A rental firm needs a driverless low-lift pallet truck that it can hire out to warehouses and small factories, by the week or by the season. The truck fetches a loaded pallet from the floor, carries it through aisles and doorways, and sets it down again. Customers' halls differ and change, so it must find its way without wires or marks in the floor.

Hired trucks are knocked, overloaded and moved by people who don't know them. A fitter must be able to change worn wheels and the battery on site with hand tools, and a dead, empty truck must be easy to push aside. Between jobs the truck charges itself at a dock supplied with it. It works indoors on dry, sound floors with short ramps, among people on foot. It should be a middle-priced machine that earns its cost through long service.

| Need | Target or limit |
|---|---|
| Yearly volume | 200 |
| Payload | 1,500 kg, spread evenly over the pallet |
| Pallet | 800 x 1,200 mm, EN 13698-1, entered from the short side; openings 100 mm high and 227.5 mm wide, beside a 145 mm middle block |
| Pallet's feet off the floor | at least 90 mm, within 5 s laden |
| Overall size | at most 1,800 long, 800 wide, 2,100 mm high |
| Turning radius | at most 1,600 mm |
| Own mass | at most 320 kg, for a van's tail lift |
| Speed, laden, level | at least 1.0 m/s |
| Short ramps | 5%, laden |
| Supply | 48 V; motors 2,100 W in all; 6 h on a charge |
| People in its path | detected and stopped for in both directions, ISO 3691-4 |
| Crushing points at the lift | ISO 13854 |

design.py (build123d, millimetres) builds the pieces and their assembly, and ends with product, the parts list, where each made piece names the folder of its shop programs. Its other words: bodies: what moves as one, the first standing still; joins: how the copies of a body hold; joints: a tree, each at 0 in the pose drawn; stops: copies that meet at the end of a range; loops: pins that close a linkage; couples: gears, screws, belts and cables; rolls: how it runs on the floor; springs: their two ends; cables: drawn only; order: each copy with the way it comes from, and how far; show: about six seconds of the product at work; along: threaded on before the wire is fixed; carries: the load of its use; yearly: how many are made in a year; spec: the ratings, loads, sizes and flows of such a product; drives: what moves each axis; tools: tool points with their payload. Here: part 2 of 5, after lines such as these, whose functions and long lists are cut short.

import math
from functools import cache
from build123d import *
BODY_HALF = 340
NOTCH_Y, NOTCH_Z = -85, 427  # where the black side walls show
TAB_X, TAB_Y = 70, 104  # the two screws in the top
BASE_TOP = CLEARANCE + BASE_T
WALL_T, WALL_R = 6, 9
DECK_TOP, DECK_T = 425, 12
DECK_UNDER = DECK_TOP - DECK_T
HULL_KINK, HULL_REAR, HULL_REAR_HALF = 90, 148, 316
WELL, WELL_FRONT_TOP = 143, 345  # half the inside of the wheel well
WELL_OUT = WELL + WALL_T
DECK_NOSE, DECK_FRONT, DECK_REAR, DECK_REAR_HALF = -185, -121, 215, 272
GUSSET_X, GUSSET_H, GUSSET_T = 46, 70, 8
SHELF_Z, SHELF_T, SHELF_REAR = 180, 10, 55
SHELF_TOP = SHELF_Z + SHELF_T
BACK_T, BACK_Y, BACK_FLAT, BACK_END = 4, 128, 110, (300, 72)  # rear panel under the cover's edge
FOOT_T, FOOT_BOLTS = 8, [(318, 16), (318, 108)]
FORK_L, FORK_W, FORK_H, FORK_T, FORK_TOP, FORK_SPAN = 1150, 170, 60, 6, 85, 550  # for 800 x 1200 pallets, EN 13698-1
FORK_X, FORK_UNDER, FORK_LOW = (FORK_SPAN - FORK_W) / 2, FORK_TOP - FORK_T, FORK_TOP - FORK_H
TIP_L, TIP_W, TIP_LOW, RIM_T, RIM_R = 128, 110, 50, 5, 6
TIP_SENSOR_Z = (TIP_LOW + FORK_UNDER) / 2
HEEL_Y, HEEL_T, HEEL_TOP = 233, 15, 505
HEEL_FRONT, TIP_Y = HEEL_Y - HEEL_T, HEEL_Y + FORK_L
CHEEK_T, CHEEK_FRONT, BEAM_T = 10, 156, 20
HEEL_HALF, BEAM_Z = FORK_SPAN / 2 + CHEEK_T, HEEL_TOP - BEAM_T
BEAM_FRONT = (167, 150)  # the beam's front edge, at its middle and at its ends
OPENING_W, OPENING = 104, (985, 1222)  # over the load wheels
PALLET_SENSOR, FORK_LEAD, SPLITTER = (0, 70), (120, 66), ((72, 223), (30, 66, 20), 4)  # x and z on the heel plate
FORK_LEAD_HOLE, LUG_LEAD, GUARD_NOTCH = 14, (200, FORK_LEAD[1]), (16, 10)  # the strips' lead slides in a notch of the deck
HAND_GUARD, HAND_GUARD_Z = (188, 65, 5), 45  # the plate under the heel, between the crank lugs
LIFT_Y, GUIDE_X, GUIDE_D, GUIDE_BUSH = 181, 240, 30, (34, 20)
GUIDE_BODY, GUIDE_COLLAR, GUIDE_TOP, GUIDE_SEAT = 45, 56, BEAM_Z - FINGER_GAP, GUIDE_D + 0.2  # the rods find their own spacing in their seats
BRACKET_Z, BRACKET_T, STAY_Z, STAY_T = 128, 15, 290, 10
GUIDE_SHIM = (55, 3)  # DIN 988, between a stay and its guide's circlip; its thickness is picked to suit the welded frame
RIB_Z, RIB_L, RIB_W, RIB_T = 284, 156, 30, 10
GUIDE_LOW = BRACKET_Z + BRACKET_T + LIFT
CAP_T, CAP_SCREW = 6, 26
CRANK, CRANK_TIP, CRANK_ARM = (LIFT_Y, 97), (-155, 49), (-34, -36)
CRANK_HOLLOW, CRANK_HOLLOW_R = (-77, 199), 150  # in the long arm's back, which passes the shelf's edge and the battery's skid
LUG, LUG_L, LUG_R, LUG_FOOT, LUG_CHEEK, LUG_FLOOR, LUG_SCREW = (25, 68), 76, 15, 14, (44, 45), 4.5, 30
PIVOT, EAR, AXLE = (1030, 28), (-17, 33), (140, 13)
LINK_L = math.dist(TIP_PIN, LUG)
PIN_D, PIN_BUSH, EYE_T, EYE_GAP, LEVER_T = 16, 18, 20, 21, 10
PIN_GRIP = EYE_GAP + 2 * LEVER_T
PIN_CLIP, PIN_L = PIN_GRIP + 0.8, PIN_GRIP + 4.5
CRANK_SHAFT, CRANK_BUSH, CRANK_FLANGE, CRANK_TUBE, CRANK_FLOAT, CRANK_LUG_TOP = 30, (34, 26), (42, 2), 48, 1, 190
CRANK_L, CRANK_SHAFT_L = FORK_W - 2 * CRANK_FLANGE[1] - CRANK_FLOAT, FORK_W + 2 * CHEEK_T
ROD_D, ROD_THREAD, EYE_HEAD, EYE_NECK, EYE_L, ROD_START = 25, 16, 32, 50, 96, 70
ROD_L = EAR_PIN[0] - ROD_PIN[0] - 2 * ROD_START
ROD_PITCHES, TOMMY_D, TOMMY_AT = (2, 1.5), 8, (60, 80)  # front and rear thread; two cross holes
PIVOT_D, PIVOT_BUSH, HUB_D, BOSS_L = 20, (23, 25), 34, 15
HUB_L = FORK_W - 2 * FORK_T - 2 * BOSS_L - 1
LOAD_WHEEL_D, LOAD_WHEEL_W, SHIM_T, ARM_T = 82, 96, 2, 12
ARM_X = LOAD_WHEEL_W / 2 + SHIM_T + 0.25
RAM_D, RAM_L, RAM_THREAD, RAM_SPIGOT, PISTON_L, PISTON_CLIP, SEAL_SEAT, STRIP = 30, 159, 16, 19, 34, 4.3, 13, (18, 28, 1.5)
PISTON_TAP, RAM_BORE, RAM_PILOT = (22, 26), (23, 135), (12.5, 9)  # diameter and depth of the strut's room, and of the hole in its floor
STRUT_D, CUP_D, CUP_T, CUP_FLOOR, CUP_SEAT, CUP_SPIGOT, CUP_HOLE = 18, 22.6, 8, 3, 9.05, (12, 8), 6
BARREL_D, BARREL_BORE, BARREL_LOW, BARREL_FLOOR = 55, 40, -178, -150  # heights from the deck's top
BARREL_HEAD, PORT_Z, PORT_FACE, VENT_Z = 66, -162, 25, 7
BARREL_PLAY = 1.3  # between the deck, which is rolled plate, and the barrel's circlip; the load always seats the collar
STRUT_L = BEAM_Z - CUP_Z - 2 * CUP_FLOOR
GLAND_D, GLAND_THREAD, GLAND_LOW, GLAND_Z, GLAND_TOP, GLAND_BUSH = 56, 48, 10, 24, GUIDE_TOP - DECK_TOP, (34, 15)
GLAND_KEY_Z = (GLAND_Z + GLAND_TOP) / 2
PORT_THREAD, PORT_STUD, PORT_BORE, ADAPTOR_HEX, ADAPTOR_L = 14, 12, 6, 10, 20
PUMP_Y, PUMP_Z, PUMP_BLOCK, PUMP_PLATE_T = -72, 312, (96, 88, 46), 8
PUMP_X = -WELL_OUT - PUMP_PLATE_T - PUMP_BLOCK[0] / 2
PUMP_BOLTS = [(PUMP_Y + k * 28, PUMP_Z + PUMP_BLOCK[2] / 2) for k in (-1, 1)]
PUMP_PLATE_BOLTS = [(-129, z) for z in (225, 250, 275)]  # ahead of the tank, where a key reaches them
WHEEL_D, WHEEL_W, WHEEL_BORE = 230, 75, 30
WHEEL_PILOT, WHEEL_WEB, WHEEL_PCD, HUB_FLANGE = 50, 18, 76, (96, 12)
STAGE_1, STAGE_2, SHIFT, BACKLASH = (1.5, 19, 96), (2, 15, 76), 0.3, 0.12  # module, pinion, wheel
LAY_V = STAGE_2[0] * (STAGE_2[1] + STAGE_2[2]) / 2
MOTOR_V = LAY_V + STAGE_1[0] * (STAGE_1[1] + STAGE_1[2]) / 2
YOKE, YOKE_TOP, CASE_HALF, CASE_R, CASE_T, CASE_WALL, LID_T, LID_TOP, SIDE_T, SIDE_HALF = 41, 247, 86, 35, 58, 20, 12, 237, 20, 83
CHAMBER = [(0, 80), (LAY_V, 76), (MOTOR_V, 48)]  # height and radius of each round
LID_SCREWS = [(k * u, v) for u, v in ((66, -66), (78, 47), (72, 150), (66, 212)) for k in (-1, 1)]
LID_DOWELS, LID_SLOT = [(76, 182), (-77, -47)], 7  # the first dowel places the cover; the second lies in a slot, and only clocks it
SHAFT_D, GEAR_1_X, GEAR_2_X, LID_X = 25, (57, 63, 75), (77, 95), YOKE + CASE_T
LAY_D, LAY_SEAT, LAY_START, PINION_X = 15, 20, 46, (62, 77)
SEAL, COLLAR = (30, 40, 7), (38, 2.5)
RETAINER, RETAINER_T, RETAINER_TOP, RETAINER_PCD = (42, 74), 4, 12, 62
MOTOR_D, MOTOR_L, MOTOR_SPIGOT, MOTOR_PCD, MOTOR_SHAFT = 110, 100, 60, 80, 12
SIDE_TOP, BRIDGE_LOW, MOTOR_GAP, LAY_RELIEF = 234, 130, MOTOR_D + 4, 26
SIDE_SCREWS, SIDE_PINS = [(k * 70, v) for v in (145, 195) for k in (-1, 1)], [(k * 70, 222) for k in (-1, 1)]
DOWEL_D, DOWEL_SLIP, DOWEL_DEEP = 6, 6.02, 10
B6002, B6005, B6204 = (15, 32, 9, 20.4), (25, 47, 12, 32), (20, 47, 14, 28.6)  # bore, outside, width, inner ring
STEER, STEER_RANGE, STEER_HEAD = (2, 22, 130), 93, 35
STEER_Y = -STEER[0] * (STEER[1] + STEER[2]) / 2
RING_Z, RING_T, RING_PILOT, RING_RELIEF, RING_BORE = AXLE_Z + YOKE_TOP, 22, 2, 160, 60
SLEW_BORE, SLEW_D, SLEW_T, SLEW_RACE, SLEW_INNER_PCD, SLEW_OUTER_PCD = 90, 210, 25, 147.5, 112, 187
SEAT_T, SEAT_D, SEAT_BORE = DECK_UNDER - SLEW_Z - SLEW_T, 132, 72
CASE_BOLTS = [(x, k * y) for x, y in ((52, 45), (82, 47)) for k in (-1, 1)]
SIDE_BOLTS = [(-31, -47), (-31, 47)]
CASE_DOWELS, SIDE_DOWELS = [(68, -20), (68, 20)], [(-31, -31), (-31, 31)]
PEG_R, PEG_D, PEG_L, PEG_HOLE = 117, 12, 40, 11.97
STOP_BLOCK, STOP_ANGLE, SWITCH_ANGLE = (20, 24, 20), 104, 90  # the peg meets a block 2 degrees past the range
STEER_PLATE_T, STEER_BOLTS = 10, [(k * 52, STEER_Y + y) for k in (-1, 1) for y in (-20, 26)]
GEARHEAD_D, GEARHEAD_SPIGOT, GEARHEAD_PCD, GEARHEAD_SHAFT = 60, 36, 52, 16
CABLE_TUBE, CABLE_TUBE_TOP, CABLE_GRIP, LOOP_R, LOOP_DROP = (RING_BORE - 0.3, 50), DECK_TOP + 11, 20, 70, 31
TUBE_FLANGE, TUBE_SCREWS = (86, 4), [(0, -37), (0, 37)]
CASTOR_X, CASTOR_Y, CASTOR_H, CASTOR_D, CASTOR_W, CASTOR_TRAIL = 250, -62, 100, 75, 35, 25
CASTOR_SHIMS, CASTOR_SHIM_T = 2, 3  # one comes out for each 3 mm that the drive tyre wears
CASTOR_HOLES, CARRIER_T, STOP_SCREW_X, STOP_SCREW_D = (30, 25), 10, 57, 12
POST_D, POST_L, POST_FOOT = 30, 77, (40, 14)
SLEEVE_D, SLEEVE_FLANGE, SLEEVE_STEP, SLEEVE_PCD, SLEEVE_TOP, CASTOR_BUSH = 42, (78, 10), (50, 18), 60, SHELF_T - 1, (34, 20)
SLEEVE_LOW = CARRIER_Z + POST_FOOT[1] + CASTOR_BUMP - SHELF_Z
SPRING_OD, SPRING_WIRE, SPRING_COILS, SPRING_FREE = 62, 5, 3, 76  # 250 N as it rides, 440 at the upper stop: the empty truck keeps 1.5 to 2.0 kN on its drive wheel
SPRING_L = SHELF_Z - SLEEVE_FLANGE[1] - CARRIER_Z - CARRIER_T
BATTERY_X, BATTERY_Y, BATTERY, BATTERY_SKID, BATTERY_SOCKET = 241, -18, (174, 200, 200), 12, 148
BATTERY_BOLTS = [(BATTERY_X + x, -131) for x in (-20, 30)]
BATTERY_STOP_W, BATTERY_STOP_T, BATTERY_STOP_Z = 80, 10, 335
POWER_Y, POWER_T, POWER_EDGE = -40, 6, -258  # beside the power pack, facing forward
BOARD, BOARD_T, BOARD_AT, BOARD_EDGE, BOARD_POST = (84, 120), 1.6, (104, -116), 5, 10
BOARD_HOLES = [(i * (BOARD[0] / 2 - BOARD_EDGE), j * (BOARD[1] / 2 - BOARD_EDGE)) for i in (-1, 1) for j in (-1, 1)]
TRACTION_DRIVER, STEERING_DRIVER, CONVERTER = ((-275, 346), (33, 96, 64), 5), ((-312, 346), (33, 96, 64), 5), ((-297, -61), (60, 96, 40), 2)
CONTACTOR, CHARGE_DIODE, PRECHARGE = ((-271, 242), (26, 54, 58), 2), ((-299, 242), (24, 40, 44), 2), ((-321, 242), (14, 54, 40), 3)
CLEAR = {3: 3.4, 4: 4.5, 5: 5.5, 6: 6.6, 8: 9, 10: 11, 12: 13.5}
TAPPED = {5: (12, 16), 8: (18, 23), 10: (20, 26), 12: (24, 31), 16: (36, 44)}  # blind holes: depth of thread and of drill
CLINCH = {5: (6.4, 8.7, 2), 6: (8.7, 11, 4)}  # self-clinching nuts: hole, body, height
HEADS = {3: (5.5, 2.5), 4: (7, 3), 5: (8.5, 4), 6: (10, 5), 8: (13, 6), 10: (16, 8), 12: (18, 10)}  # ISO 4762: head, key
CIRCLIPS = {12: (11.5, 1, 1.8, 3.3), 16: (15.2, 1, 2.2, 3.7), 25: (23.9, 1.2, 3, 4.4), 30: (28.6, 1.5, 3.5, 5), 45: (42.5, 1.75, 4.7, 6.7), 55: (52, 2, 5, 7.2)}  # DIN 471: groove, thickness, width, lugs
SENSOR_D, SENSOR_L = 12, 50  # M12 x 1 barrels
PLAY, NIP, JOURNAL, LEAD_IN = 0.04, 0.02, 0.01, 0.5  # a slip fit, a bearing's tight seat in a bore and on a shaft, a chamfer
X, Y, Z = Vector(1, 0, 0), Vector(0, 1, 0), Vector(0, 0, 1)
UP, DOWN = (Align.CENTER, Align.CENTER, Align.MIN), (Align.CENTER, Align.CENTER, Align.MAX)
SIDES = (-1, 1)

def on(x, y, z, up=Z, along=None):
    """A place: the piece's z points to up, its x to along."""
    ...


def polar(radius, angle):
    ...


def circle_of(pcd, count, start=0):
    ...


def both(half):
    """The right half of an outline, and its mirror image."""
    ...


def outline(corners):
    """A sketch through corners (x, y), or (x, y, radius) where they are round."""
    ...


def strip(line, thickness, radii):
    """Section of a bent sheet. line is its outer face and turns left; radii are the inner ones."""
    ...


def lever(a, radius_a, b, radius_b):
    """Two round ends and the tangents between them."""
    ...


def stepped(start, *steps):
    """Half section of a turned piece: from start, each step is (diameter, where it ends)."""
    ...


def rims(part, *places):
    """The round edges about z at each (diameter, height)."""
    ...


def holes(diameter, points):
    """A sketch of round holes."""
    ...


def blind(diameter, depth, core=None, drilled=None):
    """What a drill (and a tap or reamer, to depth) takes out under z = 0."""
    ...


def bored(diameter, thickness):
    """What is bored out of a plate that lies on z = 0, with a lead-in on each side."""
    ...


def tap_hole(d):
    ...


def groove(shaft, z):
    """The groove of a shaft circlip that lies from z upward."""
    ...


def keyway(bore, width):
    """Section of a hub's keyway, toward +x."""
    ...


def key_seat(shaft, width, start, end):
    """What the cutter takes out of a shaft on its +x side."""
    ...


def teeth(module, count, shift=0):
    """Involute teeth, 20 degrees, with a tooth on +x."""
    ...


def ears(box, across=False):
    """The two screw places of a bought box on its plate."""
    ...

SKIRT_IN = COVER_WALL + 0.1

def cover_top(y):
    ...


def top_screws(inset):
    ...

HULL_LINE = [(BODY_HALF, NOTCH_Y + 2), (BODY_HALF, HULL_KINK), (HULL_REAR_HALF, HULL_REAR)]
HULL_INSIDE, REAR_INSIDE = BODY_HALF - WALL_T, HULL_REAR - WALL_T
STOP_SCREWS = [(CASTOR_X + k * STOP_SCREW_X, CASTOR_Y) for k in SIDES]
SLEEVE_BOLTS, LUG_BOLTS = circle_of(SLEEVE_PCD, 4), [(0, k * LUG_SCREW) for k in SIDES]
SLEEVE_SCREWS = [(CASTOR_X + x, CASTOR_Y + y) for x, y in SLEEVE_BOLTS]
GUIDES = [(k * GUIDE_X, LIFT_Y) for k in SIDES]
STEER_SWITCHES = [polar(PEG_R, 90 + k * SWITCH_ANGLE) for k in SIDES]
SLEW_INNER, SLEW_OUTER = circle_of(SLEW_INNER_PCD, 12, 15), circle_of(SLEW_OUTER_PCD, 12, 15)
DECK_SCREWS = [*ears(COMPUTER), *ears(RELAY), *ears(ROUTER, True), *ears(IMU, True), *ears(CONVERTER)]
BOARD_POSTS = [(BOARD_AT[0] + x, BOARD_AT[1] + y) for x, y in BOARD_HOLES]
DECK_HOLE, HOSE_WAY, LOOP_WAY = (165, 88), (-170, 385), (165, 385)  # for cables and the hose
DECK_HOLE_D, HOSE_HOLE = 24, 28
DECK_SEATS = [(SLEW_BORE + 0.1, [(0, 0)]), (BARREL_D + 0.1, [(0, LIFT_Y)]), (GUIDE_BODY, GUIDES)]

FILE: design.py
def make_deck():  # under the cover
    nose = [(GEARHEAD_D / 2 + 2, STEER_Y + GEARHEAD_D / 2 + 2, 25), (GEARHEAD_D / 2 + 2, DECK_NOSE), (WELL_OUT + 4, DECK_NOSE, 6), (WELL_OUT + 4, DECK_FRONT, 6)]
    rear = [(HULL_INSIDE - 3, DECK_FRONT, 20), (HULL_INSIDE - 3, NOTCH_Y + 2), *HULL_LINE, (DECK_REAR_HALF, HULL_REAR), (DECK_REAR_HALF, DECK_REAR, 6)]
    pump = [(WELL_OUT + 4, PUMP_Y + 50, 8), (-PUMP_X + 50, PUMP_Y + 50, 20), (-PUMP_X + 50, DECK_FRONT, 6)]
    with BuildPart() as deck:
        with BuildSketch():
            add(outline([*nose, *rear, *((-c[0], *c[1:]) for c in reversed([*nose[:3], *pump, *rear]))]))
            add(holes(CLEAR[8], SLEW_INNER), mode=Mode.SUBTRACT)
            add(holes(8, STEER_BOLTS), mode=Mode.SUBTRACT)
            add(holes(10, [(k * x, y) for k in SIDES for x, y in FOOT_BOLTS]), mode=Mode.SUBTRACT)
            add(holes(SENSOR_D, STEER_SWITCHES), mode=Mode.SUBTRACT)
            add(holes(4, DECK_SCREWS), mode=Mode.SUBTRACT)
            add(holes(3, BOARD_POSTS), mode=Mode.SUBTRACT)
            add(holes(DECK_HOLE_D, [DECK_HOLE]), mode=Mode.SUBTRACT)
            with Locations((SPLITTER[0][0], DECK_REAR)):
                RectangleRounded(GUARD_NOTCH[0], 2 * GUARD_NOTCH[1], 4, mode=Mode.SUBTRACT)
        extrude(amount=DECK_T)
        for diameter, points in DECK_SEATS:
            with Locations(*((x, y, DECK_T) for x, y in points)):
                CounterSinkHole(diameter / 2, diameter / 2 + LEAD_IN, counter_sink_angle=90)
    return deck.part


def make_shelf():
    with BuildPart() as shelf:
        with BuildSketch():
            add(outline([(WELL_OUT, -WELL + WALL_R), (WELL_OUT + 8, -144, 4), (BODY_HALF - 45, -144, 10), (HULL_INSIDE - 2, -110, 10), (HULL_INSIDE - 2, NOTCH_Y), (HULL_INSIDE, NOTCH_Y + 2), (HULL_INSIDE, SHELF_REAR), (WELL_OUT, SHELF_REAR)]))
            add(holes(SLEEVE_D + 0.6, [(CASTOR_X, CASTOR_Y)]), mode=Mode.SUBTRACT)
            add(holes(CLEAR[8], SLEEVE_SCREWS), mode=Mode.SUBTRACT)
            add(holes(10, STOP_SCREWS), mode=Mode.SUBTRACT)
            add(holes(6, BATTERY_BOLTS), mode=Mode.SUBTRACT)
        extrude(amount=SHELF_T)
    return shelf.part


def make_deck_gusset():
    """Under the deck, on each side of the cylinder; its corner clears the deck's weld."""
    reach = DECK_REAR - HULL_REAR - 5
    with BuildPart() as gusset:
        extrude(outline([(6, 0), (reach, 0), (reach, -10), (10, -GUSSET_H), (0, -GUSSET_H), (0, -6)]), GUSSET_T)
    return gusset.part


def make_guide_stay():
    """Its foot reaches over the wheel well's wall, which takes the guide's 10 kN."""
    half, back, rear, foot = DECK_REAR_HALF - GUIDE_X, HULL_REAR - LIFT_Y, DECK_REAR - LIFT_Y, WELL - 5 - GUIDE_X
    with BuildPart() as stay:
        with BuildSketch():
            add(outline([(foot, back), (half, back), (half, rear, 20), (-half, rear, 20), (-half - 6, 3, 15), (foot, back + 22, 6)]))
        extrude(amount=STAY_T)
        add(bored(GUIDE_BODY, STAY_T), mode=Mode.SUBTRACT)
    return stay.part


def make_hull_rib():
    """Inside the rear wall, behind a guide stay: it leads the stay's load on to the corner."""
    with BuildPart() as rib:
        extrude(outline([(0, -RIB_W / 2), (RIB_L, -RIB_W / 2, 4), (RIB_L, RIB_W / 2, 4), (0, RIB_W / 2)]), RIB_T)
    return rib.part


def make_steering_stop():
    with BuildPart() as stop:
        with BuildSketch():
            RectangleRounded(*STOP_BLOCK[:2], 2)
        extrude(amount=STOP_BLOCK[2])
    return stop.part


def make_battery_stop():
    """It stands out from the rear wall, and meets the battery 1 mm behind its screwed place."""
    half, reach = BATTERY_STOP_W / 2, REAR_INSIDE - BATTERY_Y - BATTERY[1] / 2 - 1
    with BuildPart() as stop:
        extrude(outline([(-half, 0), (-half, -reach, 6), (half, -reach, 6), (half, 0)]), BATTERY_STOP_T)
    return stop.part


def lug_outline():
    with BuildSketch() as flat:
        RectangleRounded(PIN_GRIP, LUG_L, LUG_R)
    return flat.sketch


def make_link_lug():
    """A clevis. It is pinned to its link on the bench and screwed on from under the base plate, so it comes off with the fork frame."""
    with BuildPart() as lug:
        extrude(lug_outline(), LUG_FOOT)
        with Locations(*((k * (EYE_GAP + LEVER_T) / 2, 0, 0) for k in SIDES)):
            Box(LEVER_T, *LUG_CHEEK, align=UP)
        with BuildSketch(Plane.XY.offset(LUG_FLOOR)):
            RectangleRounded(EYE_GAP, LUG_CHEEK[0], 8)
        extrude(amount=LUG_FOOT, mode=Mode.SUBTRACT)
        extrude(Plane.YZ * holes(PIN_D, [(0, LUG[1] - BASE_TOP)]), PIN_GRIP, both=True, mode=Mode.SUBTRACT)
        extrude(holes(8, LUG_BOLTS), LUG_FOOT, mode=Mode.SUBTRACT)
    return lug.part


def make_rear_panel():
    """Closes the room under the cover's rear edge; two tabs take the cover's top screws."""
    line = both([BACK_END, (BACK_FLAT, BACK_Y)])
    under = lambda y: (y, cover_top(y) - SKIRT_IN)
    with BuildPart() as panel:
        extrude(Plane.XY.offset(DECK_TOP) * strip(line, BACK_T, [BACK_T] * 2), under(BACK_END[1])[1] - DECK_TOP - 1.5)
        with Locations(*((k * TAB_X, BACK_Y, under(BACK_Y)[1] - 14) for k in SIDES)):
            Box(40, 4 * BACK_T, 20, align=UP, mode=Mode.SUBTRACT)  # bend reliefs
        tab = strip([(BACK_Y, DECK_TOP), under(BACK_Y), under(TAB_Y - 12)], BACK_T, [BACK_T])
        for k in SIDES:
            extrude(Plane.YZ.offset(k * TAB_X) * tab, 15, both=True)
        with Locations(*top_screws(SKIRT_IN)):
            Cylinder(CLINCH[6][0] / 2, 4 * BACK_T, mode=Mode.SUBTRACT)
    return panel.part


POWER_SCREWS = [screw for box in (TRACTION_DRIVER, STEERING_DRIVER, CONTACTOR, CHARGE_DIODE, PRECHARGE) for screw in ears(box)]


def make_power_plate():
    """A bulkhead between shelf and deck: with the cover off, every socket and screw on it is in plain reach. Two corners clear the hull's welds."""
    wall = -HULL_INSIDE
    with BuildPart() as plate:
        with BuildSketch():
            add(outline([(wall + 6, SHELF_TOP), (POWER_EDGE, SHELF_TOP), (POWER_EDGE, DECK_UNDER), (wall + 6, DECK_UNDER), (wall, DECK_UNDER - 6), (wall, SHELF_TOP + 6)]))
            add(holes(4, POWER_SCREWS), mode=Mode.SUBTRACT)
        extrude(amount=POWER_T)
    return plate.part


def make_io_board():
    with BuildPart() as board:
        with BuildSketch():
            RectangleRounded(*BOARD, 3)
            add(holes(3.2, BOARD_HOLES), mode=Mode.SUBTRACT)
        extrude(amount=BOARD_T)
    return board.part


# ---------------------------------------------------------------- castors
CASTOR_BOLTS = [(i * CASTOR_HOLES[0], j * CASTOR_HOLES[1]) for i in SIDES for j in SIDES]
CASTOR_PLATE = [2 * at + 18 for at in CASTOR_HOLES]


def make_castor_post():
    """Its foot is welded into the carrier, and is the upper stop; it takes every knock at the wheel."""
    shank, (foot, high) = POST_D - PLAY, POST_FOOT
    with BuildPart() as post:
        revolve(stepped(0, (foot, high), (shank, POST_L)), Axis.Z)
        chamfer(rims(post, (foot, 0), (foot, high), (shank, POST_L)), 1)
    return post.part


def make_castor_carrier():
    """The stop screws pass it with play: they only keep it from dropping and turning."""
    with BuildPart() as carrier:
        with BuildSketch():
            add(outline([(k * x, y, 12) for k in (1, -1) for x, y in [(38, -41), (STOP_SCREW_X + 16, -15), (STOP_SCREW_X + 16, 15), (38, 41)][::k]]))
            Circle(POST_FOOT[0] / 2 + 0.15, mode=Mode.SUBTRACT)
            add(holes(STOP_SCREW_D + 1, [(k * STOP_SCREW_X, 0) for k in SIDES]), mode=Mode.SUBTRACT)
            add(holes(8, CASTOR_BOLTS), mode=Mode.SUBTRACT)
        extrude(amount=CARRIER_T)
    return carrier.part


def make_castor_shim():
    """Between castor and carrier: it sets the castor's height against the drive tyre."""
    with BuildPart() as shim:
        with BuildSketch():
            RectangleRounded(*CASTOR_PLATE, 8)
            add(holes(CLEAR[8], CASTOR_BOLTS), mode=Mode.SUBTRACT)
        extrude(amount=CASTOR_SHIM_T)
    return shim.part


def make_castor_sleeve():
    """z = 0 is the shelf's underside. The post slides in its two bushes; its flange seats the spring, and its step centres it."""
    (flange, thick), (step, low), seat = SLEEVE_FLANGE, SLEEVE_STEP, CASTOR_BUSH[0]
    with BuildPart() as sleeve:
        revolve(stepped(SLEEVE_LOW, (SLEEVE_D, -low), (step, -thick), (flange, 0), (SLEEVE_D, SLEEVE_TOP)), Axis.Z)
        Hole(seat / 2)
        chamfer(rims(sleeve, *((d, z) for d in (SLEEVE_D, seat) for z in (SLEEVE_LOW, SLEEVE_TOP))), LEAD_IN)
        chamfer(rims(sleeve, (step, -low), (flange, -thick), (flange, 0)), 1)
        extrude(holes(8, SLEEVE_BOLTS), -thick, mode=Mode.SUBTRACT)
    return sleeve.part


def make_castor_spring():
    with BuildPart() as spring:
        Cylinder(SPRING_OD / 2, SPRING_L, align=UP)
        Hole(SPRING_OD / 2 - SPRING_WIRE)
    return spring.part


# ---------------------------------------------------------------- fork frame, welded
TAPER = Vector(TIP_W / 2 - FORK_W / 2, TIP_L).normalized()


def make_fork():
    """A channel from the heel along +y, with a tapered tongue."""
    half, straight, pivot = FORK_W / 2, FORK_L - TIP_L, (PIVOT[0] - HEEL_Y, PIVOT[1])
    with BuildPart() as fork:
        channel = strip([(half, 0), (half, FORK_TOP), (-half, FORK_TOP), (-half, 0)], FORK_T, [WALL_R] * 2)
        extrude(Plane.XZ * channel, -straight)
        with BuildSketch(Plane.YZ):  # the flanges, with a lobe for the pivot
            add(outline([(0, FORK_LOW), (pivot[0] - 45, FORK_LOW), (pivot[0], pivot[1] - HUB_D / 2 - 3, 40), (pivot[0] + 45, FORK_LOW), (straight, FORK_LOW), (straight, FORK_TOP), (0, FORK_TOP)]))
            add(holes(PIVOT_D + PLAY, [pivot]), mode=Mode.SUBTRACT)
        extrude(amount=half, both=True, mode=Mode.INTERSECT)
        bend = half - FORK_T - WALL_R
        tongue = [(bend, straight), (bend, straight + 6), (half + 6 * TAPER.X / TAPER.Y, straight + 6), (TIP_W / 2, FORK_L, RIM_T + RIM_R)]
        extrude(Plane.XY.offset(FORK_UNDER) * outline([*tongue, *((-c[0], *c[1:]) for c in reversed(tongue))]), FORK_T)
        with BuildSketch(Plane.XY.offset(FORK_UNDER)):
            with Locations((0, sum(OPENING) / 2 - HEEL_Y)):
                RectangleRounded(OPENING_W, OPENING[1] - OPENING[0], 14)
        extrude(amount=FORK_T, mode=Mode.SUBTRACT)
    return fork.part


def make_fork_nose():
    """The rim under the tongue; its lower edge rises to lead into the pallet."""
    start = (FORK_W / 2 - 0.1, 1.2)
    with BuildPart() as nose:
        extrude(Plane.XY.offset(FORK_LOW) * strip(both([start, (TIP_W / 2, TIP_L)]), RIM_T, [RIM_R] * 2), FORK_UNDER - FORK_LOW)
        with Locations((0, TIP_L, TIP_LOW)):
            Box(FORK_W, 40, FORK_H, align=DOWN, mode=Mode.SUBTRACT)
        slope = outline([(-1, 0), (-1, FORK_LOW), (6, FORK_LOW), (TIP_L - 30, TIP_LOW), (TIP_L, TIP_LOW), (TIP_L, 0)])
        for k in SIDES:
            way = (Vector(k * TIP_W / 2, TIP_L) - Vector(k * start[0], start[1])).normalized()
            extrude(Plane((k * start[0], start[1], 0), x_dir=way, z_dir=way.cross(Z)) * slope, 3 * RIM_T, both=True, mode=Mode.SUBTRACT)
        extrude(Plane.XZ * holes(SENSOR_D, [(0, TIP_SENSOR_Z)]), -2 * TIP_L, mode=Mode.SUBTRACT)
    return nose.part


def make_pivot_boss():
    with BuildPart() as boss:
        Cylinder(HUB_D / 2, BOSS_L, align=UP)
        Hole((PIVOT_D + PLAY) / 2)
        chamfer(rims(boss, (HUB_D, BOSS_L), (PIVOT_D + PLAY, BOSS_L)), LEAD_IN)
        extrude(Plane.XZ * holes(5, [(0, BOSS_L / 2)]), HUB_D, both=True, mode=Mode.SUBTRACT)
    return boss.part


def make_heel_plate():
    """Nothing stands over the crank lugs, where the deck passes: the plate itself holds each fork's inner web."""
    with BuildPart() as heel:
        with BuildSketch():
            add(outline(both([(HEEL_HALF, FORK_LOW), (HEEL_HALF, HEEL_TOP)])))
            with Locations(*((k * FORK_X, FORK_LOW) for k in SIDES)):
                RectangleRounded(40, 2 * (FORK_UNDER - FORK_LOW - 1), 10, mode=Mode.SUBTRACT)  # for the push rods
            add(holes(FORK_LEAD_HOLE, [(k * FORK_LEAD[0], FORK_LEAD[1]) for k in SIDES]), mode=Mode.SUBTRACT)
            add(holes(SENSOR_D, [PALLET_SENSOR]), mode=Mode.SUBTRACT)
            add(holes(4, ears(SPLITTER)), mode=Mode.SUBTRACT)
        extrude(amount=HEEL_T)
    return heel.part


KEEPER_SCREWS = [(CRANK[0], CRANK[1] + k * CAP_SCREW) for k in SIDES]
CHEEK_FOOT = [(CHEEK_FRONT, FORK_LOW + 30, 20), (CHEEK_FRONT + 30, FORK_LOW, 20), (HEEL_FRONT, FORK_LOW)]


def make_cheek():
    with BuildPart() as cheek:
        with BuildSketch():
            add(outline([*CHEEK_FOOT, (HEEL_FRONT, BEAM_Z), (CHEEK_FRONT, BEAM_Z)]))
            add(holes(6, KEEPER_SCREWS), mode=Mode.SUBTRACT)
        extrude(amount=CHEEK_T)
        add(on(*CRANK, 0) * bored(CRANK_SHAFT + PLAY, CHEEK_T), mode=Mode.SUBTRACT)
    return cheek.part


def make_crank_lug():
    """It stands before a fork's inner web as the cheek does before the outer one, so the push rod's 23 kN go straight back into the fork."""
    with BuildPart() as lug:
        with BuildSketch():
            add(outline([*CHEEK_FOOT, (HEEL_FRONT, CRANK_LUG_TOP), (HEEL_FRONT - 10, CRANK_LUG_TOP), (CHEEK_FRONT, CRANK[1] + 25, 20)]))
            add(holes(FORK_LEAD_HOLE, [LUG_LEAD]), mode=Mode.SUBTRACT)
        extrude(amount=CHEEK_T)
        add(on(*CRANK, 0) * bored(CRANK_SHAFT + PLAY, CHEEK_T), mode=Mode.SUBTRACT)
    return lug.part


def make_hand_guard():
    """It keeps a hand from reaching up between the crank lugs to the lift's upper stop; its front edge passes the hull with 5 mm to spare."""
    with BuildPart() as guard:
        Box(*HAND_GUARD, align=(Align.CENTER, Align.MAX, Align.MIN))
    return guard.part


CAP_SCREWS = [(k * GUIDE_X + j * CAP_SCREW, LIFT_Y) for k in SIDES for j in SIDES]


def make_head_beam():
    """Its front is a shallow V, which keeps it more than a finger's gap from the cover's edge, and gives each safety strip a straight seat."""
    waist, front = BEAM_FRONT
    with BuildPart() as beam:
        with BuildSketch():
            add(outline([(0, waist), (HEEL_HALF, front, 4), (HEEL_HALF, HEEL_FRONT), (-HEEL_HALF, HEEL_FRONT), (-HEEL_HALF, front, 4)]))
            add(holes(CUP_SPIGOT[0], [(0, LIFT_Y)]), mode=Mode.SUBTRACT)
            add(holes(6, CAP_SCREWS), mode=Mode.SUBTRACT)
        extrude(amount=BEAM_T)
        with Locations(*((x, y, BEAM_T) for x, y in GUIDES)):
            CounterSinkHole(GUIDE_SEAT / 2, GUIDE_SEAT / 2 + LEAD_IN, counter_sink_angle=90)
    return beam.part


def make_rod_bracket():
    wall, front, back = FORK_SPAN / 2 - GUIDE_X, CHEEK_FRONT - LIFT_Y, HEEL_FRONT - LIFT_Y
    with BuildPart() as bracket:
        with BuildSketch():
            add(outline([(-26, front, 16), (wall, front), (wall, back), (-26, back)]))
        extrude(amount=BRACKET_T)
        add(bored(GUIDE_SEAT, BRACKET_T), mode=Mode.SUBTRACT)
    return bracket.part

# ---------------------------------------------------------------- lift
def make_guide_housing():
    """z = 0 is the deck's top. Its lower end is the lift's upper stop; its top stays a finger's gap under the head beam."""
    low, top, (seat, long) = GUIDE_LOW - DECK_TOP, GUIDE_TOP - DECK_TOP, GUIDE_BUSH
    with BuildPart() as housing:
        revolve(stepped(low, (GUIDE_BODY - PLAY, 0), (GUIDE_COLLAR, top)), Axis.Z)
        revolve(stepped(low, (seat, low + long + 1), (GUIDE_D + 2, top - long - 1), (seat, top)), Axis.Z, mode=Mode.SUBTRACT)
        chamfer(rims(housing, (GUIDE_COLLAR, top)), 3)
        chamfer(rims(housing, (GUIDE_BODY - PLAY, low), (seat, low), (seat, top)), 0.8)
        revolve(groove(GUIDE_BODY, STAY_Z - GUIDE_SHIM[1] - DECK_TOP - CIRCLIPS[GUIDE_BODY][1] - 0.15), Axis.Z, mode=Mode.SUBTRACT)
    return housing.part


def shaft(diameter, length):
    """A length of ground bar with chamfered ends, from z = 0."""
    with BuildPart() as bar:
        Cylinder(diameter / 2, length, align=UP)
        chamfer(bar.edges().filter_by(GeomType.CIRCLE), 1)
    return bar.part


def make_guide_rod():
    with BuildPart() as rod:
        add(shaft(GUIDE_D, HEEL_TOP - BRACKET_Z))
        add(on(0, 0, HEEL_TOP - BRACKET_Z) * tap_hole(10), mode=Mode.SUBTRACT)
    return rod.part


def make_rod_cap():
    """It holds a guide rod to the head beam, or a crank shaft to its cheek."""
    with BuildPart() as cap:
        with BuildSketch():
            RectangleRounded(2 * CAP_SCREW + 22, 36, 8)
            Circle(CLEAR[10] / 2, mode=Mode.SUBTRACT)
            add(holes(CLEAR[6], [(k * CAP_SCREW, 0) for k in SIDES]), mode=Mode.SUBTRACT)
        extrude(amount=CAP_T)
    return cap.part


def make_crank_shaft():
    with BuildPart() as bar:
        add(shaft(CRANK_SHAFT, CRANK_SHAFT_L))
        add(on(0, 0, CRANK_SHAFT_L) * tap_hole(10), mode=Mode.SUBTRACT)
    return bar.part


def make_crank_tube():
    """One for each fork; the flanges of its bushes take the side thrust."""
    seat, long = CRANK_BUSH[0], CRANK_BUSH[1] - CRANK_FLANGE[1]
    with BuildPart() as tube:
        Cylinder(CRANK_TUBE / 2, CRANK_L, align=UP)
        revolve(stepped(0, (seat, long + 1), (seat - 2, CRANK_L - long - 1), (seat, CRANK_L)), Axis.Z, mode=Mode.SUBTRACT)
        chamfer(rims(tube, *((d, z) for d in (seat, CRANK_TUBE) for z in (0, CRANK_L))), 0.8)
    return tube.part


def make_crank_plate():
    hub = CRANK_TUBE / 2 + 9
    with BuildPart() as plate:
        with BuildSketch():
            add(lever((0, 0), hub, CRANK_TIP, 18))
            add(lever((0, 0), hub, CRANK_ARM, 17))
            add(outline([(0, 0), CRANK_ARM, (CRANK_ARM[0] - 12, CRANK_ARM[1] - 11), (CRANK_TIP[0] * 0.6, CRANK_TIP[1] * 0.6)]))  # gusset
            with Locations(CRANK_HOLLOW):
                Circle(CRANK_HOLLOW_R, mode=Mode.SUBTRACT)
            Circle(CRANK_TUBE / 2 + 0.15, mode=Mode.SUBTRACT)
            add(holes(PIN_D, [CRANK_TIP, CRANK_ARM]), mode=Mode.SUBTRACT)
        extrude(amount=LEVER_T)
    return plate.part


def make_link():
    with BuildPart() as link:
        with BuildSketch():
            add(lever((0, 0), 19, (LINK_L, 0), 19))
        extrude(amount=EYE_T)
        with Locations((0, 0, EYE_T), (LINK_L, 0, EYE_T)):
            CounterSinkHole(PIN_BUSH / 2, PIN_BUSH / 2 + LEAD_IN, counter_sink_angle=90)
    return link.part


def make_link_pin():
    """The head bears at z = 0, and the seat under it is driven into the first plate; a circlip holds the other end."""
    with BuildPart() as pin:
        revolve(stepped(-3, (PIN_D + 5, 0), (PIN_D + 0.04, LEVER_T - 0.5), (PIN_D - 0.03, PIN_L)), Axis.Z)
        chamfer(rims(pin, (PIN_D + 5, -3), (PIN_D - 0.03, PIN_L)), 0.8)
        revolve(groove(PIN_D, PIN_CLIP), Axis.Z, mode=Mode.SUBTRACT)
    return pin.part


def make_rod_eye():
    """The shank runs along +z from the eye, whose bore lies along x. The front eye has a coarse thread, the rear one a fine thread."""
    head = EYE_HEAD / 2
    with BuildPart() as eye:
        revolve(Plane.XZ * outline([(0, -head), (head - 9, -head), (head, 9 - head), (head, head - 6), (EYE_T / 2, head + 8), (EYE_T / 2, EYE_NECK), (ROD_THREAD / 2, EYE_NECK), (ROD_THREAD / 2, EYE_L), (0, EYE_L)]), Axis.Z)
        chamfer(rims(eye, (ROD_THREAD, EYE_L)), 1.5)
        Box(EYE_T, 2 * EYE_HEAD, 4 * EYE_L, mode=Mode.INTERSECT)
        extrude(Plane.YZ * holes(PIN_BUSH, [(0, 0)]), EYE_T, both=True, mode=Mode.SUBTRACT)
    return eye.part


def make_push_rod():
    """Turned by a tommy bar with both eyes pinned, it changes their distance by the pitches' difference: a quarter turn moves the fork's tip 0.5 mm."""
    with BuildPart() as rod:
        add(shaft(ROD_D, ROD_L))
        for end, pitch in zip((on(0, 0, 0, -Z), on(0, 0, ROD_L)), ROD_PITCHES):
            add(end * blind(ROD_THREAD, TAPPED[ROD_THREAD][0], ROD_THREAD - pitch, TAPPED[ROD_THREAD][1]), mode=Mode.SUBTRACT)
        with Locations(*(on(0, 0, at, way) for at, way in zip(TOMMY_AT, (X, Y)))):
            Cylinder(TOMMY_D / 2, 2 * ROD_D, mode=Mode.SUBTRACT)
    return rod.part


def make_rocker_hub():
    with BuildPart() as hub:
        Cylinder(HUB_D / 2, HUB_L, align=UP)
        Hole(PIVOT_BUSH[0] / 2)
        chamfer(rims(hub, *((d, z) for d in (HUB_D, PIVOT_BUSH[0]) for z in (0, HUB_L))), LEAD_IN)
    return hub.part


def make_rocker_arm():
    """Open under the hub, to clear the floor."""
    with BuildPart() as arm:
        with BuildSketch():
            add(lever((0, 0), 26, AXLE, 20))
            Circle(HUB_D / 2 + 0.15, mode=Mode.SUBTRACT)
            add(outline([(-40, -11), (AXLE[0], -11), (AXLE[0], -40), (-40, -40)]), mode=Mode.SUBTRACT)
            add(holes(PIVOT_D + PLAY, [AXLE]), mode=Mode.SUBTRACT)
        extrude(amount=ARM_T)
        extrude(Plane.XZ * holes(5, [(AXLE[0], ARM_T / 2)]), AXLE[0], both=True, mode=Mode.SUBTRACT)
    return arm.part


def make_rocker_ear():
    with BuildPart() as ear:
        with BuildSketch():
            add(lever((0, 0), 27, EAR, 16))
            Circle(HUB_D / 2 + 0.15, mode=Mode.SUBTRACT)
            add(outline([(-40, -11), (40, -11), (40, -40), (-40, -40)]), mode=Mode.SUBTRACT)
            add(holes(PIN_D, [EAR]), mode=Mode.SUBTRACT)
        extrude(amount=LEVER_T)
    return ear.part


PIVOT_PIN_AT, AXLE_PIN_AT, AXLE_L = FORK_T + BOSS_L / 2, ARM_T / 2, 2 * (ARM_X + ARM_T)


def make_rocker_pivot():
    with BuildPart() as pivot:
        add(shaft(PIVOT_D, FORK_W))
        extrude(Plane.XZ * holes(5, [(0, PIVOT_PIN_AT)]), PIVOT_D, both=True, mode=Mode.SUBTRACT)
    return pivot.part


def make_wheel_axle():
    with BuildPart() as axle:
        add(shaft(PIVOT_D, AXLE_L))
        extrude(Plane.XZ * holes(5, [(0, AXLE_PIN_AT)]), PIVOT_D, both=True, mode=Mode.SUBTRACT)
    return axle.part


def make_barrel():
    """z = 0 is the deck's top. The port, M14 x 1.5, opens into a sump under the piston, and the floor is the lift's lower stop; the room above the piston is vented."""
    with BuildPart() as barrel:
        revolve(stepped(BARREL_LOW, (BARREL_D, 0), (BARREL_HEAD, GLAND_Z)), Axis.Z)
        room = stepped(PORT_Z - 9, (20, BARREL_FLOOR), (BARREL_BORE, 4), (GLAND_THREAD + 1, GLAND_LOW - 1), (GLAND_THREAD, GLAND_Z))
        revolve(room, Axis.Z, mode=Mode.SUBTRACT)
        chamfer(rims(barrel, (BARREL_D, BARREL_LOW)), 1)
        chamfer(rims(barrel, (BARREL_HEAD, GLAND_Z)), 4)
        chamfer(rims(barrel, (BARREL_BORE, 4)), 2)  # leads the seal in
        revolve(groove(BARREL_D, -DECK_T - BARREL_PLAY - CIRCLIPS[BARREL_D][1] - 0.05), Axis.Z, mode=Mode.SUBTRACT)
        extrude(Plane.YZ * holes(PORT_THREAD, [(0, PORT_Z)]), -BARREL_D, mode=Mode.SUBTRACT)
        extrude(Plane.YZ.offset(-PORT_FACE) * holes(23, [(0, PORT_Z)]), -BARREL_D, mode=Mode.SUBTRACT)
        extrude(Plane.YZ * holes(3, [(0, VENT_Z)]), -BARREL_HEAD, mode=Mode.SUBTRACT)
    return barrel.part


def make_gland():
    """Screwed in, M48 x 1.5; it holds the ram's bush and wiper."""
    seat, long = GLAND_BUSH
    with BuildPart() as gland:
        revolve(stepped(GLAND_LOW, (GLAND_THREAD, GLAND_Z - 3), (GLAND_THREAD - 2.4, GLAND_Z), (GLAND_D, GLAND_TOP)), Axis.Z)
        revolve(stepped(GLAND_LOW, (seat, GLAND_LOW + long + 1), (RAM_D + 0.5, GLAND_TOP - 5), (RAM_D + 8, GLAND_TOP)), Axis.Z, mode=Mode.SUBTRACT)
        chamfer(rims(gland, (GLAND_THREAD, GLAND_LOW), (GLAND_D, GLAND_TOP)), 1)
        chamfer(rims(gland, (seat, GLAND_LOW)), LEAD_IN)
        for k in SIDES:
            add(on(k * GLAND_D / 2, 0, GLAND_KEY_Z, X * k) * blind(5, 4), mode=Mode.SUBTRACT)  # for a hook spanner
    return gland.part


def make_ram():
    """z = 0 is the shoulder that the piston is screwed against, M16 x 1.5. It is hollow: the strut stands on its floor, and has 2.5 mm to sway each way."""
    (bore, deep), (pilot, more) = RAM_BORE, RAM_PILOT
    with BuildPart() as ram:
        revolve(stepped(-RAM_SPIGOT, (RAM_THREAD, -3), (RAM_THREAD - 2.4, 0), (RAM_D, RAM_L)), Axis.Z)
        revolve(stepped(RAM_L - deep - more, (pilot, RAM_L - deep), (bore, RAM_L)), Axis.Z, mode=Mode.SUBTRACT)
        chamfer(rims(ram, (RAM_THREAD, -RAM_SPIGOT), (RAM_D, 0), (RAM_D, RAM_L)), 1)
        chamfer(rims(ram, (bore, RAM_L)), LEAD_IN)
    return ram.part


def make_ram_strut():
    """A ball at each end: it passes the thrust on, and leaves all side load to the guide rods."""
    with BuildPart() as strut:
        with BuildSketch(Plane.XZ):
            with Locations((0, STRUT_L / 2)):
                SlotOverall(STRUT_L, STRUT_D, rotation=90)
            split(bisect_by=Plane.YZ)
        revolve(axis=Axis.Z)
    return strut.part


def make_strut_cup():
    """z = 0 is the face that it bears on. One lies in the ram, the other is pressed into the head beam; the hole holds grease."""
    spigot, long = CUP_SPIGOT[0] + 0.03, CUP_SPIGOT[1]
    with BuildPart() as cup:
        revolve(stepped(-long, (spigot, 0), (CUP_D, CUP_T)), Axis.Z)
        chamfer(rims(cup, (spigot, -long), (CUP_D, 0), (CUP_D, CUP_T)), LEAD_IN)
        with Locations((0, 0, CUP_FLOOR + CUP_SEAT)):
            Sphere(CUP_SEAT, mode=Mode.SUBTRACT)
        Hole(CUP_HOLE / 2)
    return cup.part


def make_piston():
    """From the bottom: circlip, U-cup, wear strip."""
    body, (low, high, strip_t) = BARREL_BORE - 0.4, STRIP
    with BuildPart() as piston:
        revolve(stepped(0, (RAM_D, SEAL_SEAT), (body, low), (BARREL_BORE - 2 * strip_t, high), (body, PISTON_L)), Axis.Z)
        chamfer(rims(piston, (RAM_D, 0), (body, PISTON_L)), 1)
        revolve(groove(RAM_D, PISTON_CLIP), Axis.Z, mode=Mode.SUBTRACT)
        add(on(0, 0, PISTON_L) * blind(RAM_THREAD, PISTON_TAP[0], RAM_THREAD - 1.5, PISTON_TAP[1]), mode=Mode.SUBTRACT)
    return piston.part


def make_pump_plate():
    """As y and z. It is screwed to the pump on the bench, and to the wheel well from outside."""
    (front, low), _, (_, high) = PUMP_PLATE_BOLTS
    rear, top = PUMP_Y + PUMP_BLOCK[1] / 2, PUMP_Z + PUMP_BLOCK[2]
    with BuildPart() as plate:
        with BuildSketch():
            add(outline([(front - 11, low - 12, 6), (front + 14, low - 12, 6), (rear + 3, PUMP_Z, 6), (rear + 3, top - 3, 6), (front + 5, top - 3, 6), (front - 11, high + 20, 6)]))
            add(holes(CLEAR[6], PUMP_PLATE_BOLTS), mode=Mode.SUBTRACT)
        extrude(amount=PUMP_PLATE_T)
        with Locations(*((y, z, PUMP_PLATE_T) for y, z in PUMP_BOLTS)):
            CounterSinkHole(CLEAR[8] / 2, 18 / 2, counter_sink_angle=90)
    return plate.part


# ---------------------------------------------------------------- drive unit
MOTOR_BOLTS = [(u, MOTOR_V + v) for u, v in circle_of(MOTOR_PCD, 4, 45)]
RETAINER_BOLTS = [polar(RETAINER_PCD / 2, angle) for angle in (0, 180, 270)]


def case_outline(half, bottom, top, top_radius=0):
    return outline([(-half, bottom, CASE_R), (half, bottom, CASE_R), (half, top, top_radius), (-half, top, top_radius)])


def chamber():
    with BuildSketch() as rounds:
        for v, radius in CHAMBER:
            add(holes(2 * radius, [(0, v)]))
    return rounds.sketch


def make_gear_housing():
    """z = 0 is the face toward the wheel; the wheel shaft is at x = y = 0."""
    with BuildPart() as housing:
        extrude(case_outline(CASE_HALF, -CASE_HALF, YOKE_TOP, 15), CASE_T)
        extrude(Plane.XY.offset(CASE_WALL) * chamber(), CASE_T, mode=Mode.SUBTRACT)
        revolve(stepped(0, (SEAL[1], CASE_WALL - B6005[2]), (B6005[1] - NIP, CASE_WALL)), Axis.Z, mode=Mode.SUBTRACT)
        with Locations((0, LAY_V, CASE_WALL)):
            CounterBoreHole(LAY_RELIEF / 2, B6002[1] / 2, CASE_WALL - LAY_START + YOKE, CASE_WALL - LAY_START + YOKE + 1)
        with Locations((0, MOTOR_V, 0)):
            Cylinder(MOTOR_SPIGOT / 2, CASE_WALL, align=UP, mode=Mode.SUBTRACT)
        chamfer([e for e in housing.edges().filter_by(GeomType.CIRCLE) if (round(2 * e.radius), round(e.arc_center.Z)) in ((SEAL[1], 0), (MOTOR_SPIGOT, 0), (B6005[1], CASE_WALL), (B6002[1], CASE_WALL))], LEAD_IN)
        with Locations(*((u, v, CASE_WALL) for u, v in MOTOR_BOLTS)):
            CounterBoreHole(CLEAR[6] / 2, 11 / 2, 7)
        for u, v in LID_SCREWS:
            add(on(u, v, CASE_T) * tap_hole(5), mode=Mode.SUBTRACT)
        for u, v in RETAINER_BOLTS:
            add(on(u, v, CASE_WALL) * tap_hole(5), mode=Mode.SUBTRACT)
        for u, v in LID_DOWELS:
            add(on(u, v, CASE_T) * blind(DOWEL_D, DOWEL_DEEP - 2, DOWEL_D - 0.2, DOWEL_DEEP), mode=Mode.SUBTRACT)
        for x, y in CASE_BOLTS:
            add(on(y, YOKE_TOP, x - YOKE, Y) * tap_hole(8), mode=Mode.SUBTRACT)
        for x, y in CASE_DOWELS:
            add(on(y, YOKE_TOP, x - YOKE, Y) * blind(DOWEL_D, DOWEL_DEEP), mode=Mode.SUBTRACT)
    return housing.part


def make_bearing_retainer():
    """Holds the outer ring against the wheel's side load; open toward the lay gear."""
    with BuildPart() as retainer:
        with BuildSketch():
            Circle(RETAINER[1] / 2)
            Circle(RETAINER[0] / 2, mode=Mode.SUBTRACT)
            with Locations((0, RETAINER_TOP)):
                Rectangle(RETAINER[1], RETAINER[1], align=(Align.CENTER, Align.MIN), mode=Mode.SUBTRACT)
            add(holes(CLEAR[5], RETAINER_BOLTS), mode=Mode.SUBTRACT)
        extrude(amount=RETAINER_T)
    return retainer.part


def dowel_slot():
    """It points to the first dowel."""
    (u, v), (x, y) = LID_DOWELS
    with BuildSketch() as slot:
        with Locations((x, y)):
            SlotOverall(LID_SLOT, DOWEL_SLIP, rotation=math.degrees(math.atan2(v - y, u - x)))
    return slot.sketch


def make_gear_cover():
    with BuildPart() as lid:
        extrude(case_outline(CASE_HALF, -CASE_HALF, LID_TOP, 15), LID_T)
        chamfer(lid.edges().group_by(Axis.Z)[-1], 2)
        with Locations(on(0, LAY_V, 0, -Z)):
            CounterBoreHole(LAY_RELIEF / 2, B6002[1] / 2, B6002[2] + 0.2, B6002[2] + 1)
        chamfer([e for e in lid.edges().group_by(Axis.Z)[0].filter_by(GeomType.CIRCLE) if round(2 * e.radius) == B6002[1]], LEAD_IN)
        with Locations(*((u, v, LID_T) for u, v in LID_SCREWS)):
            CounterSinkHole(CLEAR[5] / 2, 11.2 / 2, counter_sink_angle=90)
        extrude(holes(DOWEL_SLIP, LID_DOWELS[:1]), LID_T, mode=Mode.SUBTRACT)
        extrude(dowel_slot(), LID_T, mode=Mode.SUBTRACT)
    return lid.part


def motor_gap(way):
    """A slot round the motor, open upward (1) or downward (-1)."""
    with BuildSketch() as slot:
        with Locations((0, MOTOR_V + way * MOTOR_GAP / 2)):
            SlotOverall(2 * MOTOR_GAP, MOTOR_GAP, rotation=90)
    return slot.sketch


def side_outline():
    with BuildSketch() as flat:
        add(outline([(-42, -42, 30), (42, -42, 30), (SIDE_HALF, 100, 60), (SIDE_HALF, SIDE_TOP, 6), (-SIDE_HALF, SIDE_TOP, 6), (-SIDE_HALF, 100, 60)]))
        add(motor_gap(1), mode=Mode.SUBTRACT)
    return flat.sketch


def bridge_outline():
    with BuildSketch() as flat:
        add(outline([(-SIDE_HALF, BRIDGE_LOW, 6), (SIDE_HALF, BRIDGE_LOW, 6), (SIDE_HALF, YOKE_TOP), (-SIDE_HALF, YOKE_TOP)]))
        add(motor_gap(-1), mode=Mode.SUBTRACT)
    return flat.sketch


def make_yoke_bridge():
    """z = 0 is the face for the side plate. It straddles the motor, and stays on the ring gear."""
    with BuildPart() as bridge:
        extrude(bridge_outline(), SIDE_T)
        extrude(holes(8, SIDE_SCREWS), SIDE_T, mode=Mode.SUBTRACT)
        for u, v in SIDE_PINS:
            add(on(u, v, 0, -Z) * blind(DOWEL_D, DOWEL_DEEP), mode=Mode.SUBTRACT)
        for x, y in SIDE_BOLTS:
            add(on(y, YOKE_TOP, x + YOKE, Y) * tap_hole(8), mode=Mode.SUBTRACT)
        for x, y in SIDE_DOWELS:
            add(on(y, YOKE_TOP, x + YOKE, Y) * blind(DOWEL_D, DOWEL_DEEP), mode=Mode.SUBTRACT)
    return bridge.part


def make_side_plate():
    """z = 0 is the face toward the wheel. The shaft's free bearing floats in its bore.
    To change the wheel, jack the truck up and steer the plate to the front: its four screws are reached through the well's windows, it is drawn 20 mm off and drops; then the wheel unbolts from its hub."""
    with BuildPart() as plate:
        extrude(side_outline(), SIDE_T)
        add(bored(B6005[1], SIDE_T), mode=Mode.SUBTRACT)
        extrude(holes(CLEAR[8], SIDE_SCREWS), SIDE_T, mode=Mode.SUBTRACT)
        extrude(holes(DOWEL_SLIP, SIDE_PINS), SIDE_T, mode=Mode.SUBTRACT)
    return plate.part


WHEEL_BOLTS = circle_of(WHEEL_PCD, 5)


def make_wheel_hub():
    """It stays on the shaft; the wheel's bore passes over it and over the free bearing."""
    half, web, pilot, bore, (flange, thick) = WHEEL_W / 2, WHEEL_WEB / 2, WHEEL_PILOT - PLAY, WHEEL_BORE + 0.02, HUB_FLANGE
    with BuildPart() as hub:
        revolve(stepped(-half, (pilot, web), (flange, web + thick), (pilot, half)), Axis.Z)
        Hole(bore / 2)
        chamfer(rims(hub, (pilot, -half), (pilot, half), (flange, web), (flange, web + thick)), 1)
        chamfer(rims(hub, (bore, -half), (bore, half)), LEAD_IN)
        extrude(keyway(WHEEL_BORE, 8), half, both=True, mode=Mode.SUBTRACT)
        extrude(holes(8, WHEEL_BOLTS), half, mode=Mode.SUBTRACT)
    return hub.part


BEARING_A, BEARING_B = -YOKE - 3 - B6005[2], YOKE + CASE_WALL - B6005[2]
WHEEL_KEY, GEAR_KEY, LAY_KEY, MOTOR_KEY = (-25, 25), (GEAR_2_X[0] - 4, GEAR_2_X[1] + 8), (GEAR_1_X[0] + 1, GEAR_1_X[2] - 1), (PINION_X[0] + 1.5, PINION_X[1] - 1.5)


def make_wheel_shaft():
    """The hub goes on from the side plate's end, against the collar. The bearing in the gear housing alone locates the shaft, both ways."""
    start, end, hub, journal = BEARING_A - 4, GEAR_2_X[1] + 3.2, WHEEL_W / 2, SHAFT_D + JOURNAL
    with BuildPart() as bar:
        revolve(stepped(start, (journal, BEARING_A + B6005[2]), (WHEEL_BORE, hub), (COLLAR[0], hub + COLLAR[1]), (WHEEL_BORE, BEARING_B), (journal, end)), Axis.Z)
        chamfer(rims(bar, (journal, start), (journal, end), (WHEEL_BORE, BEARING_A + B6005[2]), (WHEEL_BORE, BEARING_B)), 0.8)
        for diameter, z in ((SHAFT_D, BEARING_A - CIRCLIPS[SHAFT_D][1] - 0.1), (WHEEL_BORE, -hub - CIRCLIPS[WHEEL_BORE][1] - 0.1), (SHAFT_D, GEAR_2_X[1])):
            revolve(groove(diameter, z), Axis.Z, mode=Mode.SUBTRACT)
        add(key_seat(WHEEL_BORE, 8, *WHEEL_KEY), mode=Mode.SUBTRACT)
        add(key_seat(SHAFT_D, 8, *GEAR_KEY), mode=Mode.SUBTRACT)
    return bar.part


def make_gear_spacer():
    long = GEAR_2_X[0] - BEARING_B - B6005[2]
    with BuildPart() as spacer:
        Cylinder(31 / 2, long, align=UP)
        Hole((SHAFT_D + 0.1) / 2)
        chamfer(spacer.edges().filter_by(GeomType.CIRCLE), LEAD_IN)
    return spacer.part


def make_wheel_gear():
    wide = GEAR_2_X[1] - GEAR_2_X[0]
    with BuildPart() as gear:
        extrude(teeth(STAGE_2[0], STAGE_2[2], -SHIFT), wide)
        Hole((SHAFT_D + PLAY) / 2)
        chamfer(rims(gear, (SHAFT_D + PLAY, 0), (SHAFT_D + PLAY, wide)), LEAD_IN)
        extrude(keyway(SHAFT_D, 8), wide, mode=Mode.SUBTRACT)
    return gear.part


def make_layshaft():
    """The second pinion is cut on it. Both bearings are pressed on at the bench, and their outer rings slide into H7 seats.
    The wheel gear can't pass the cover's bearing, so the two go into the housing together, in mesh."""
    end, journal = LID_X + B6002[2], LAY_D + JOURNAL
    with BuildPart() as bar:
        revolve(stepped(LAY_START, (journal, LAY_START + B6002[2]), (LAY_SEAT, LID_X), (journal, end)), Axis.Z)
        chamfer(rims(bar, (journal, LAY_START), (journal, end), (LAY_SEAT, LAY_START + B6002[2])), LEAD_IN)
        extrude(Plane.XY.offset(GEAR_1_X[2]) * teeth(STAGE_2[0], STAGE_2[1], SHIFT), LID_X - 2 - GEAR_1_X[2])
        add(key_seat(LAY_SEAT, 6, *LAY_KEY), mode=Mode.SUBTRACT)
    return bar.part


def make_lay_gear():
    """Pressed on the layshaft, over a key."""
    hub, wide, bore = GEAR_1_X[1] - GEAR_1_X[0], GEAR_1_X[2] - GEAR_1_X[0], LAY_SEAT - NIP
    with BuildPart() as gear:
        extrude(Plane.XY.offset(hub) * teeth(STAGE_1[0], STAGE_1[2]), wide - hub)
        Cylinder(30 / 2, hub, align=UP)
        Hole(bore / 2)
        chamfer(rims(gear, (bore, 0), (bore, wide), (30, 0)), LEAD_IN)
        extrude(keyway(LAY_SEAT, 6), wide, mode=Mode.SUBTRACT)
    return gear.part


def make_motor_pinion():
    wide, bore = PINION_X[1] - PINION_X[0], MOTOR_SHAFT + 0.02
    with BuildPart() as pinion:
        extrude(teeth(STAGE_1[0], STAGE_1[1]), wide)
        Hole(bore / 2)
        chamfer(rims(pinion, (bore, 0), (bore, wide)), LEAD_IN)
        extrude(keyway(MOTOR_SHAFT, 4), wide, mode=Mode.SUBTRACT)
    return pinion.part


def make_ring_gear():
    """The drive unit's top plate; its recess centres the steering bearing's outer ring."""
    seat = RING_T - RING_PILOT
    with BuildPart() as ring:
        extrude(teeth(STEER[0], STEER[2]), RING_T)
        revolve(stepped(0, (RING_BORE, seat - 2), (RING_RELIEF, seat), (SLEW_D + PLAY, RING_T)), Axis.Z, mode=Mode.SUBTRACT)
        chamfer(rims(ring, (SLEW_D + PLAY, RING_T)), LEAD_IN)
        chamfer(rims(ring, (RING_BORE, 0), (RING_BORE, seat - 2)), 1)
        with Locations(*((x, y, seat - 2) for x, y in [*CASE_BOLTS, *SIDE_BOLTS])):
            CounterBoreHole(CLEAR[8] / 2, 14 / 2, 9)
        extrude(holes(8, SLEW_OUTER), RING_T, mode=Mode.SUBTRACT)
        extrude(holes(5, TUBE_SCREWS), RING_T, mode=Mode.SUBTRACT)
        extrude(holes(DOWEL_SLIP, [*CASE_DOWELS, *SIDE_DOWELS]), RING_T, mode=Mode.SUBTRACT)
        extrude(holes(PEG_HOLE, [(0, PEG_R)]), RING_T, mode=Mode.SUBTRACT)
    return ring.part


def make_cable_tube():
    """z = 0 is the ring gear's underside. Screwed to the gear, it turns with the drive unit, and carries the cables through the bearing and the deck untwisted."""
    (outside, bore), (flange, thick), seat, top = CABLE_TUBE, TUBE_FLANGE, RING_T - RING_PILOT - 2, CABLE_TUBE_TOP - RING_Z
    with BuildPart() as tube:
        revolve(stepped(0, (outside, seat), (flange, seat + thick), (outside, top)), Axis.Z)
        Hole(bore / 2)
        chamfer(rims(tube, (outside, 0), (outside, top), (bore, top)), 1)
        chamfer(rims(tube, (bore, 0)), 2)
        extrude(holes(CLEAR[5], TUBE_SCREWS), top, mode=Mode.SUBTRACT)
    return tube.part


def make_bearing_seat():
    """Between the steering bearing's inner ring and the deck, with a pilot in each."""
    pilot = SLEW_BORE - PLAY
    with BuildPart() as seat:
        revolve(stepped(-4, (pilot, 0), (SEAT_D, SEAT_T), (pilot, SEAT_T + DECK_T)), Axis.Z)
        Hole(SEAT_BORE / 2)
        chamfer(rims(seat, (pilot, -4), (pilot, SEAT_T + DECK_T)), 0.8)
        chamfer(rims(seat, (SEAT_BORE, -4), (SEAT_BORE, SEAT_T + DECK_T)), 2)
        extrude(holes(CLEAR[8], SLEW_INNER), SEAT_T, mode=Mode.SUBTRACT)
    return seat.part


GEARHEAD_BOLTS = circle_of(GEARHEAD_PCD, 4, 45)


def make_steering_plate():
    with BuildPart() as plate:
        with BuildSketch():
            with Locations((0, 4)):
                RectangleRounded(128, 74, 8)
            Circle((GEARHEAD_SPIGOT + 0.2) / 2, mode=Mode.SUBTRACT)
            add(holes(CLEAR[5], GEARHEAD_BOLTS), mode=Mode.SUBTRACT)
            add(holes(CLEAR[8], [(x, y - STEER_Y) for x, y in STEER_BOLTS]), mode=Mode.SUBTRACT)  # their play sets the backlash
        extrude(amount=STEER_PLATE_T)
    return plate.part


STEER_PINION_Z, STEER_PINION_L = RING_Z - 1, RING_T + 2


def make_steering_pinion():
    bore = GEARHEAD_SHAFT + 0.02
    with BuildPart() as pinion:
        extrude(teeth(STEER[0], STEER[1]), STEER_PINION_L)
        Hole(bore / 2)
        chamfer(rims(pinion, (bore, 0), (bore, STEER_PINION_L)), LEAD_IN)
        extrude(keyway(GEARHEAD_SHAFT, 5), STEER_PINION_L, mode=Mode.SUBTRACT)
    return pinion.part


# ---------------------------------------------------------------- standard parts
def hexagon(across_flats):
    with BuildSketch() as flat:
        RegularPolygon(across_flats / 2, 6, major_radius=False)
    return flat.sketch


@cache
def make_cap_screw(d, length):  # ISO 4762
    head, key = HEADS[d]
    with BuildPart() as screw:
        revolve(stepped(-length, (d, 0), (head, d)), Axis.Z)
        chamfer(rims(screw, (d, -length), (head, d)), d / 10)
        extrude(Plane.XY.offset(d) * hexagon(key), -0.55 * d, mode=Mode.SUBTRACT)
    return screw.part


@cache
def make_button_screw(d, length):  # ISO 7380
    head, key, high = {4: 7.6, 5: 9.5, 6: 10.5}[d], d - 2 + (d == 4) / 2, 0.55 * d
    with BuildPart() as screw:
        with BuildSketch(Plane.XZ):
            with BuildLine():
                Polyline((0.4 * d, high), (0, high), (0, -length), (0.4 * d, -length), (d / 2, 0.1 * d - length), (d / 2, 0), (head / 2, 0), (head / 2, 0.4))
                RadiusArc((head / 2, 0.4), (0.4 * d, high), -0.6 * head)
            make_face()
        revolve(axis=Axis.Z)
        extrude(Plane.XY.offset(high) * hexagon(key), -0.35 * d, mode=Mode.SUBTRACT)
    return screw.part


def make_sunk_screw(d, length):  # ISO 10642
    with BuildPart() as screw:
        revolve(Plane.XZ * outline([(0, 0), (1.12 * d, 0), (d / 2, -0.62 * d), (d / 2, 0.1 * d - length), (0.4 * d, -length), (0, -length)]), Axis.Z)
        extrude(hexagon({5: 3, 8: 5}[d]), -0.4 * d, mode=Mode.SUBTRACT)
    return screw.part


@cache
def make_clinch_nut(d):
    """z = 0 is the sheet's far face."""
    hole, body, high = CLINCH[d]
    with BuildPart() as nut:
        revolve(stepped(-0.9, (hole, 0), (body, high)), Axis.Z)
        Hole(d / 2)
    return nut.part
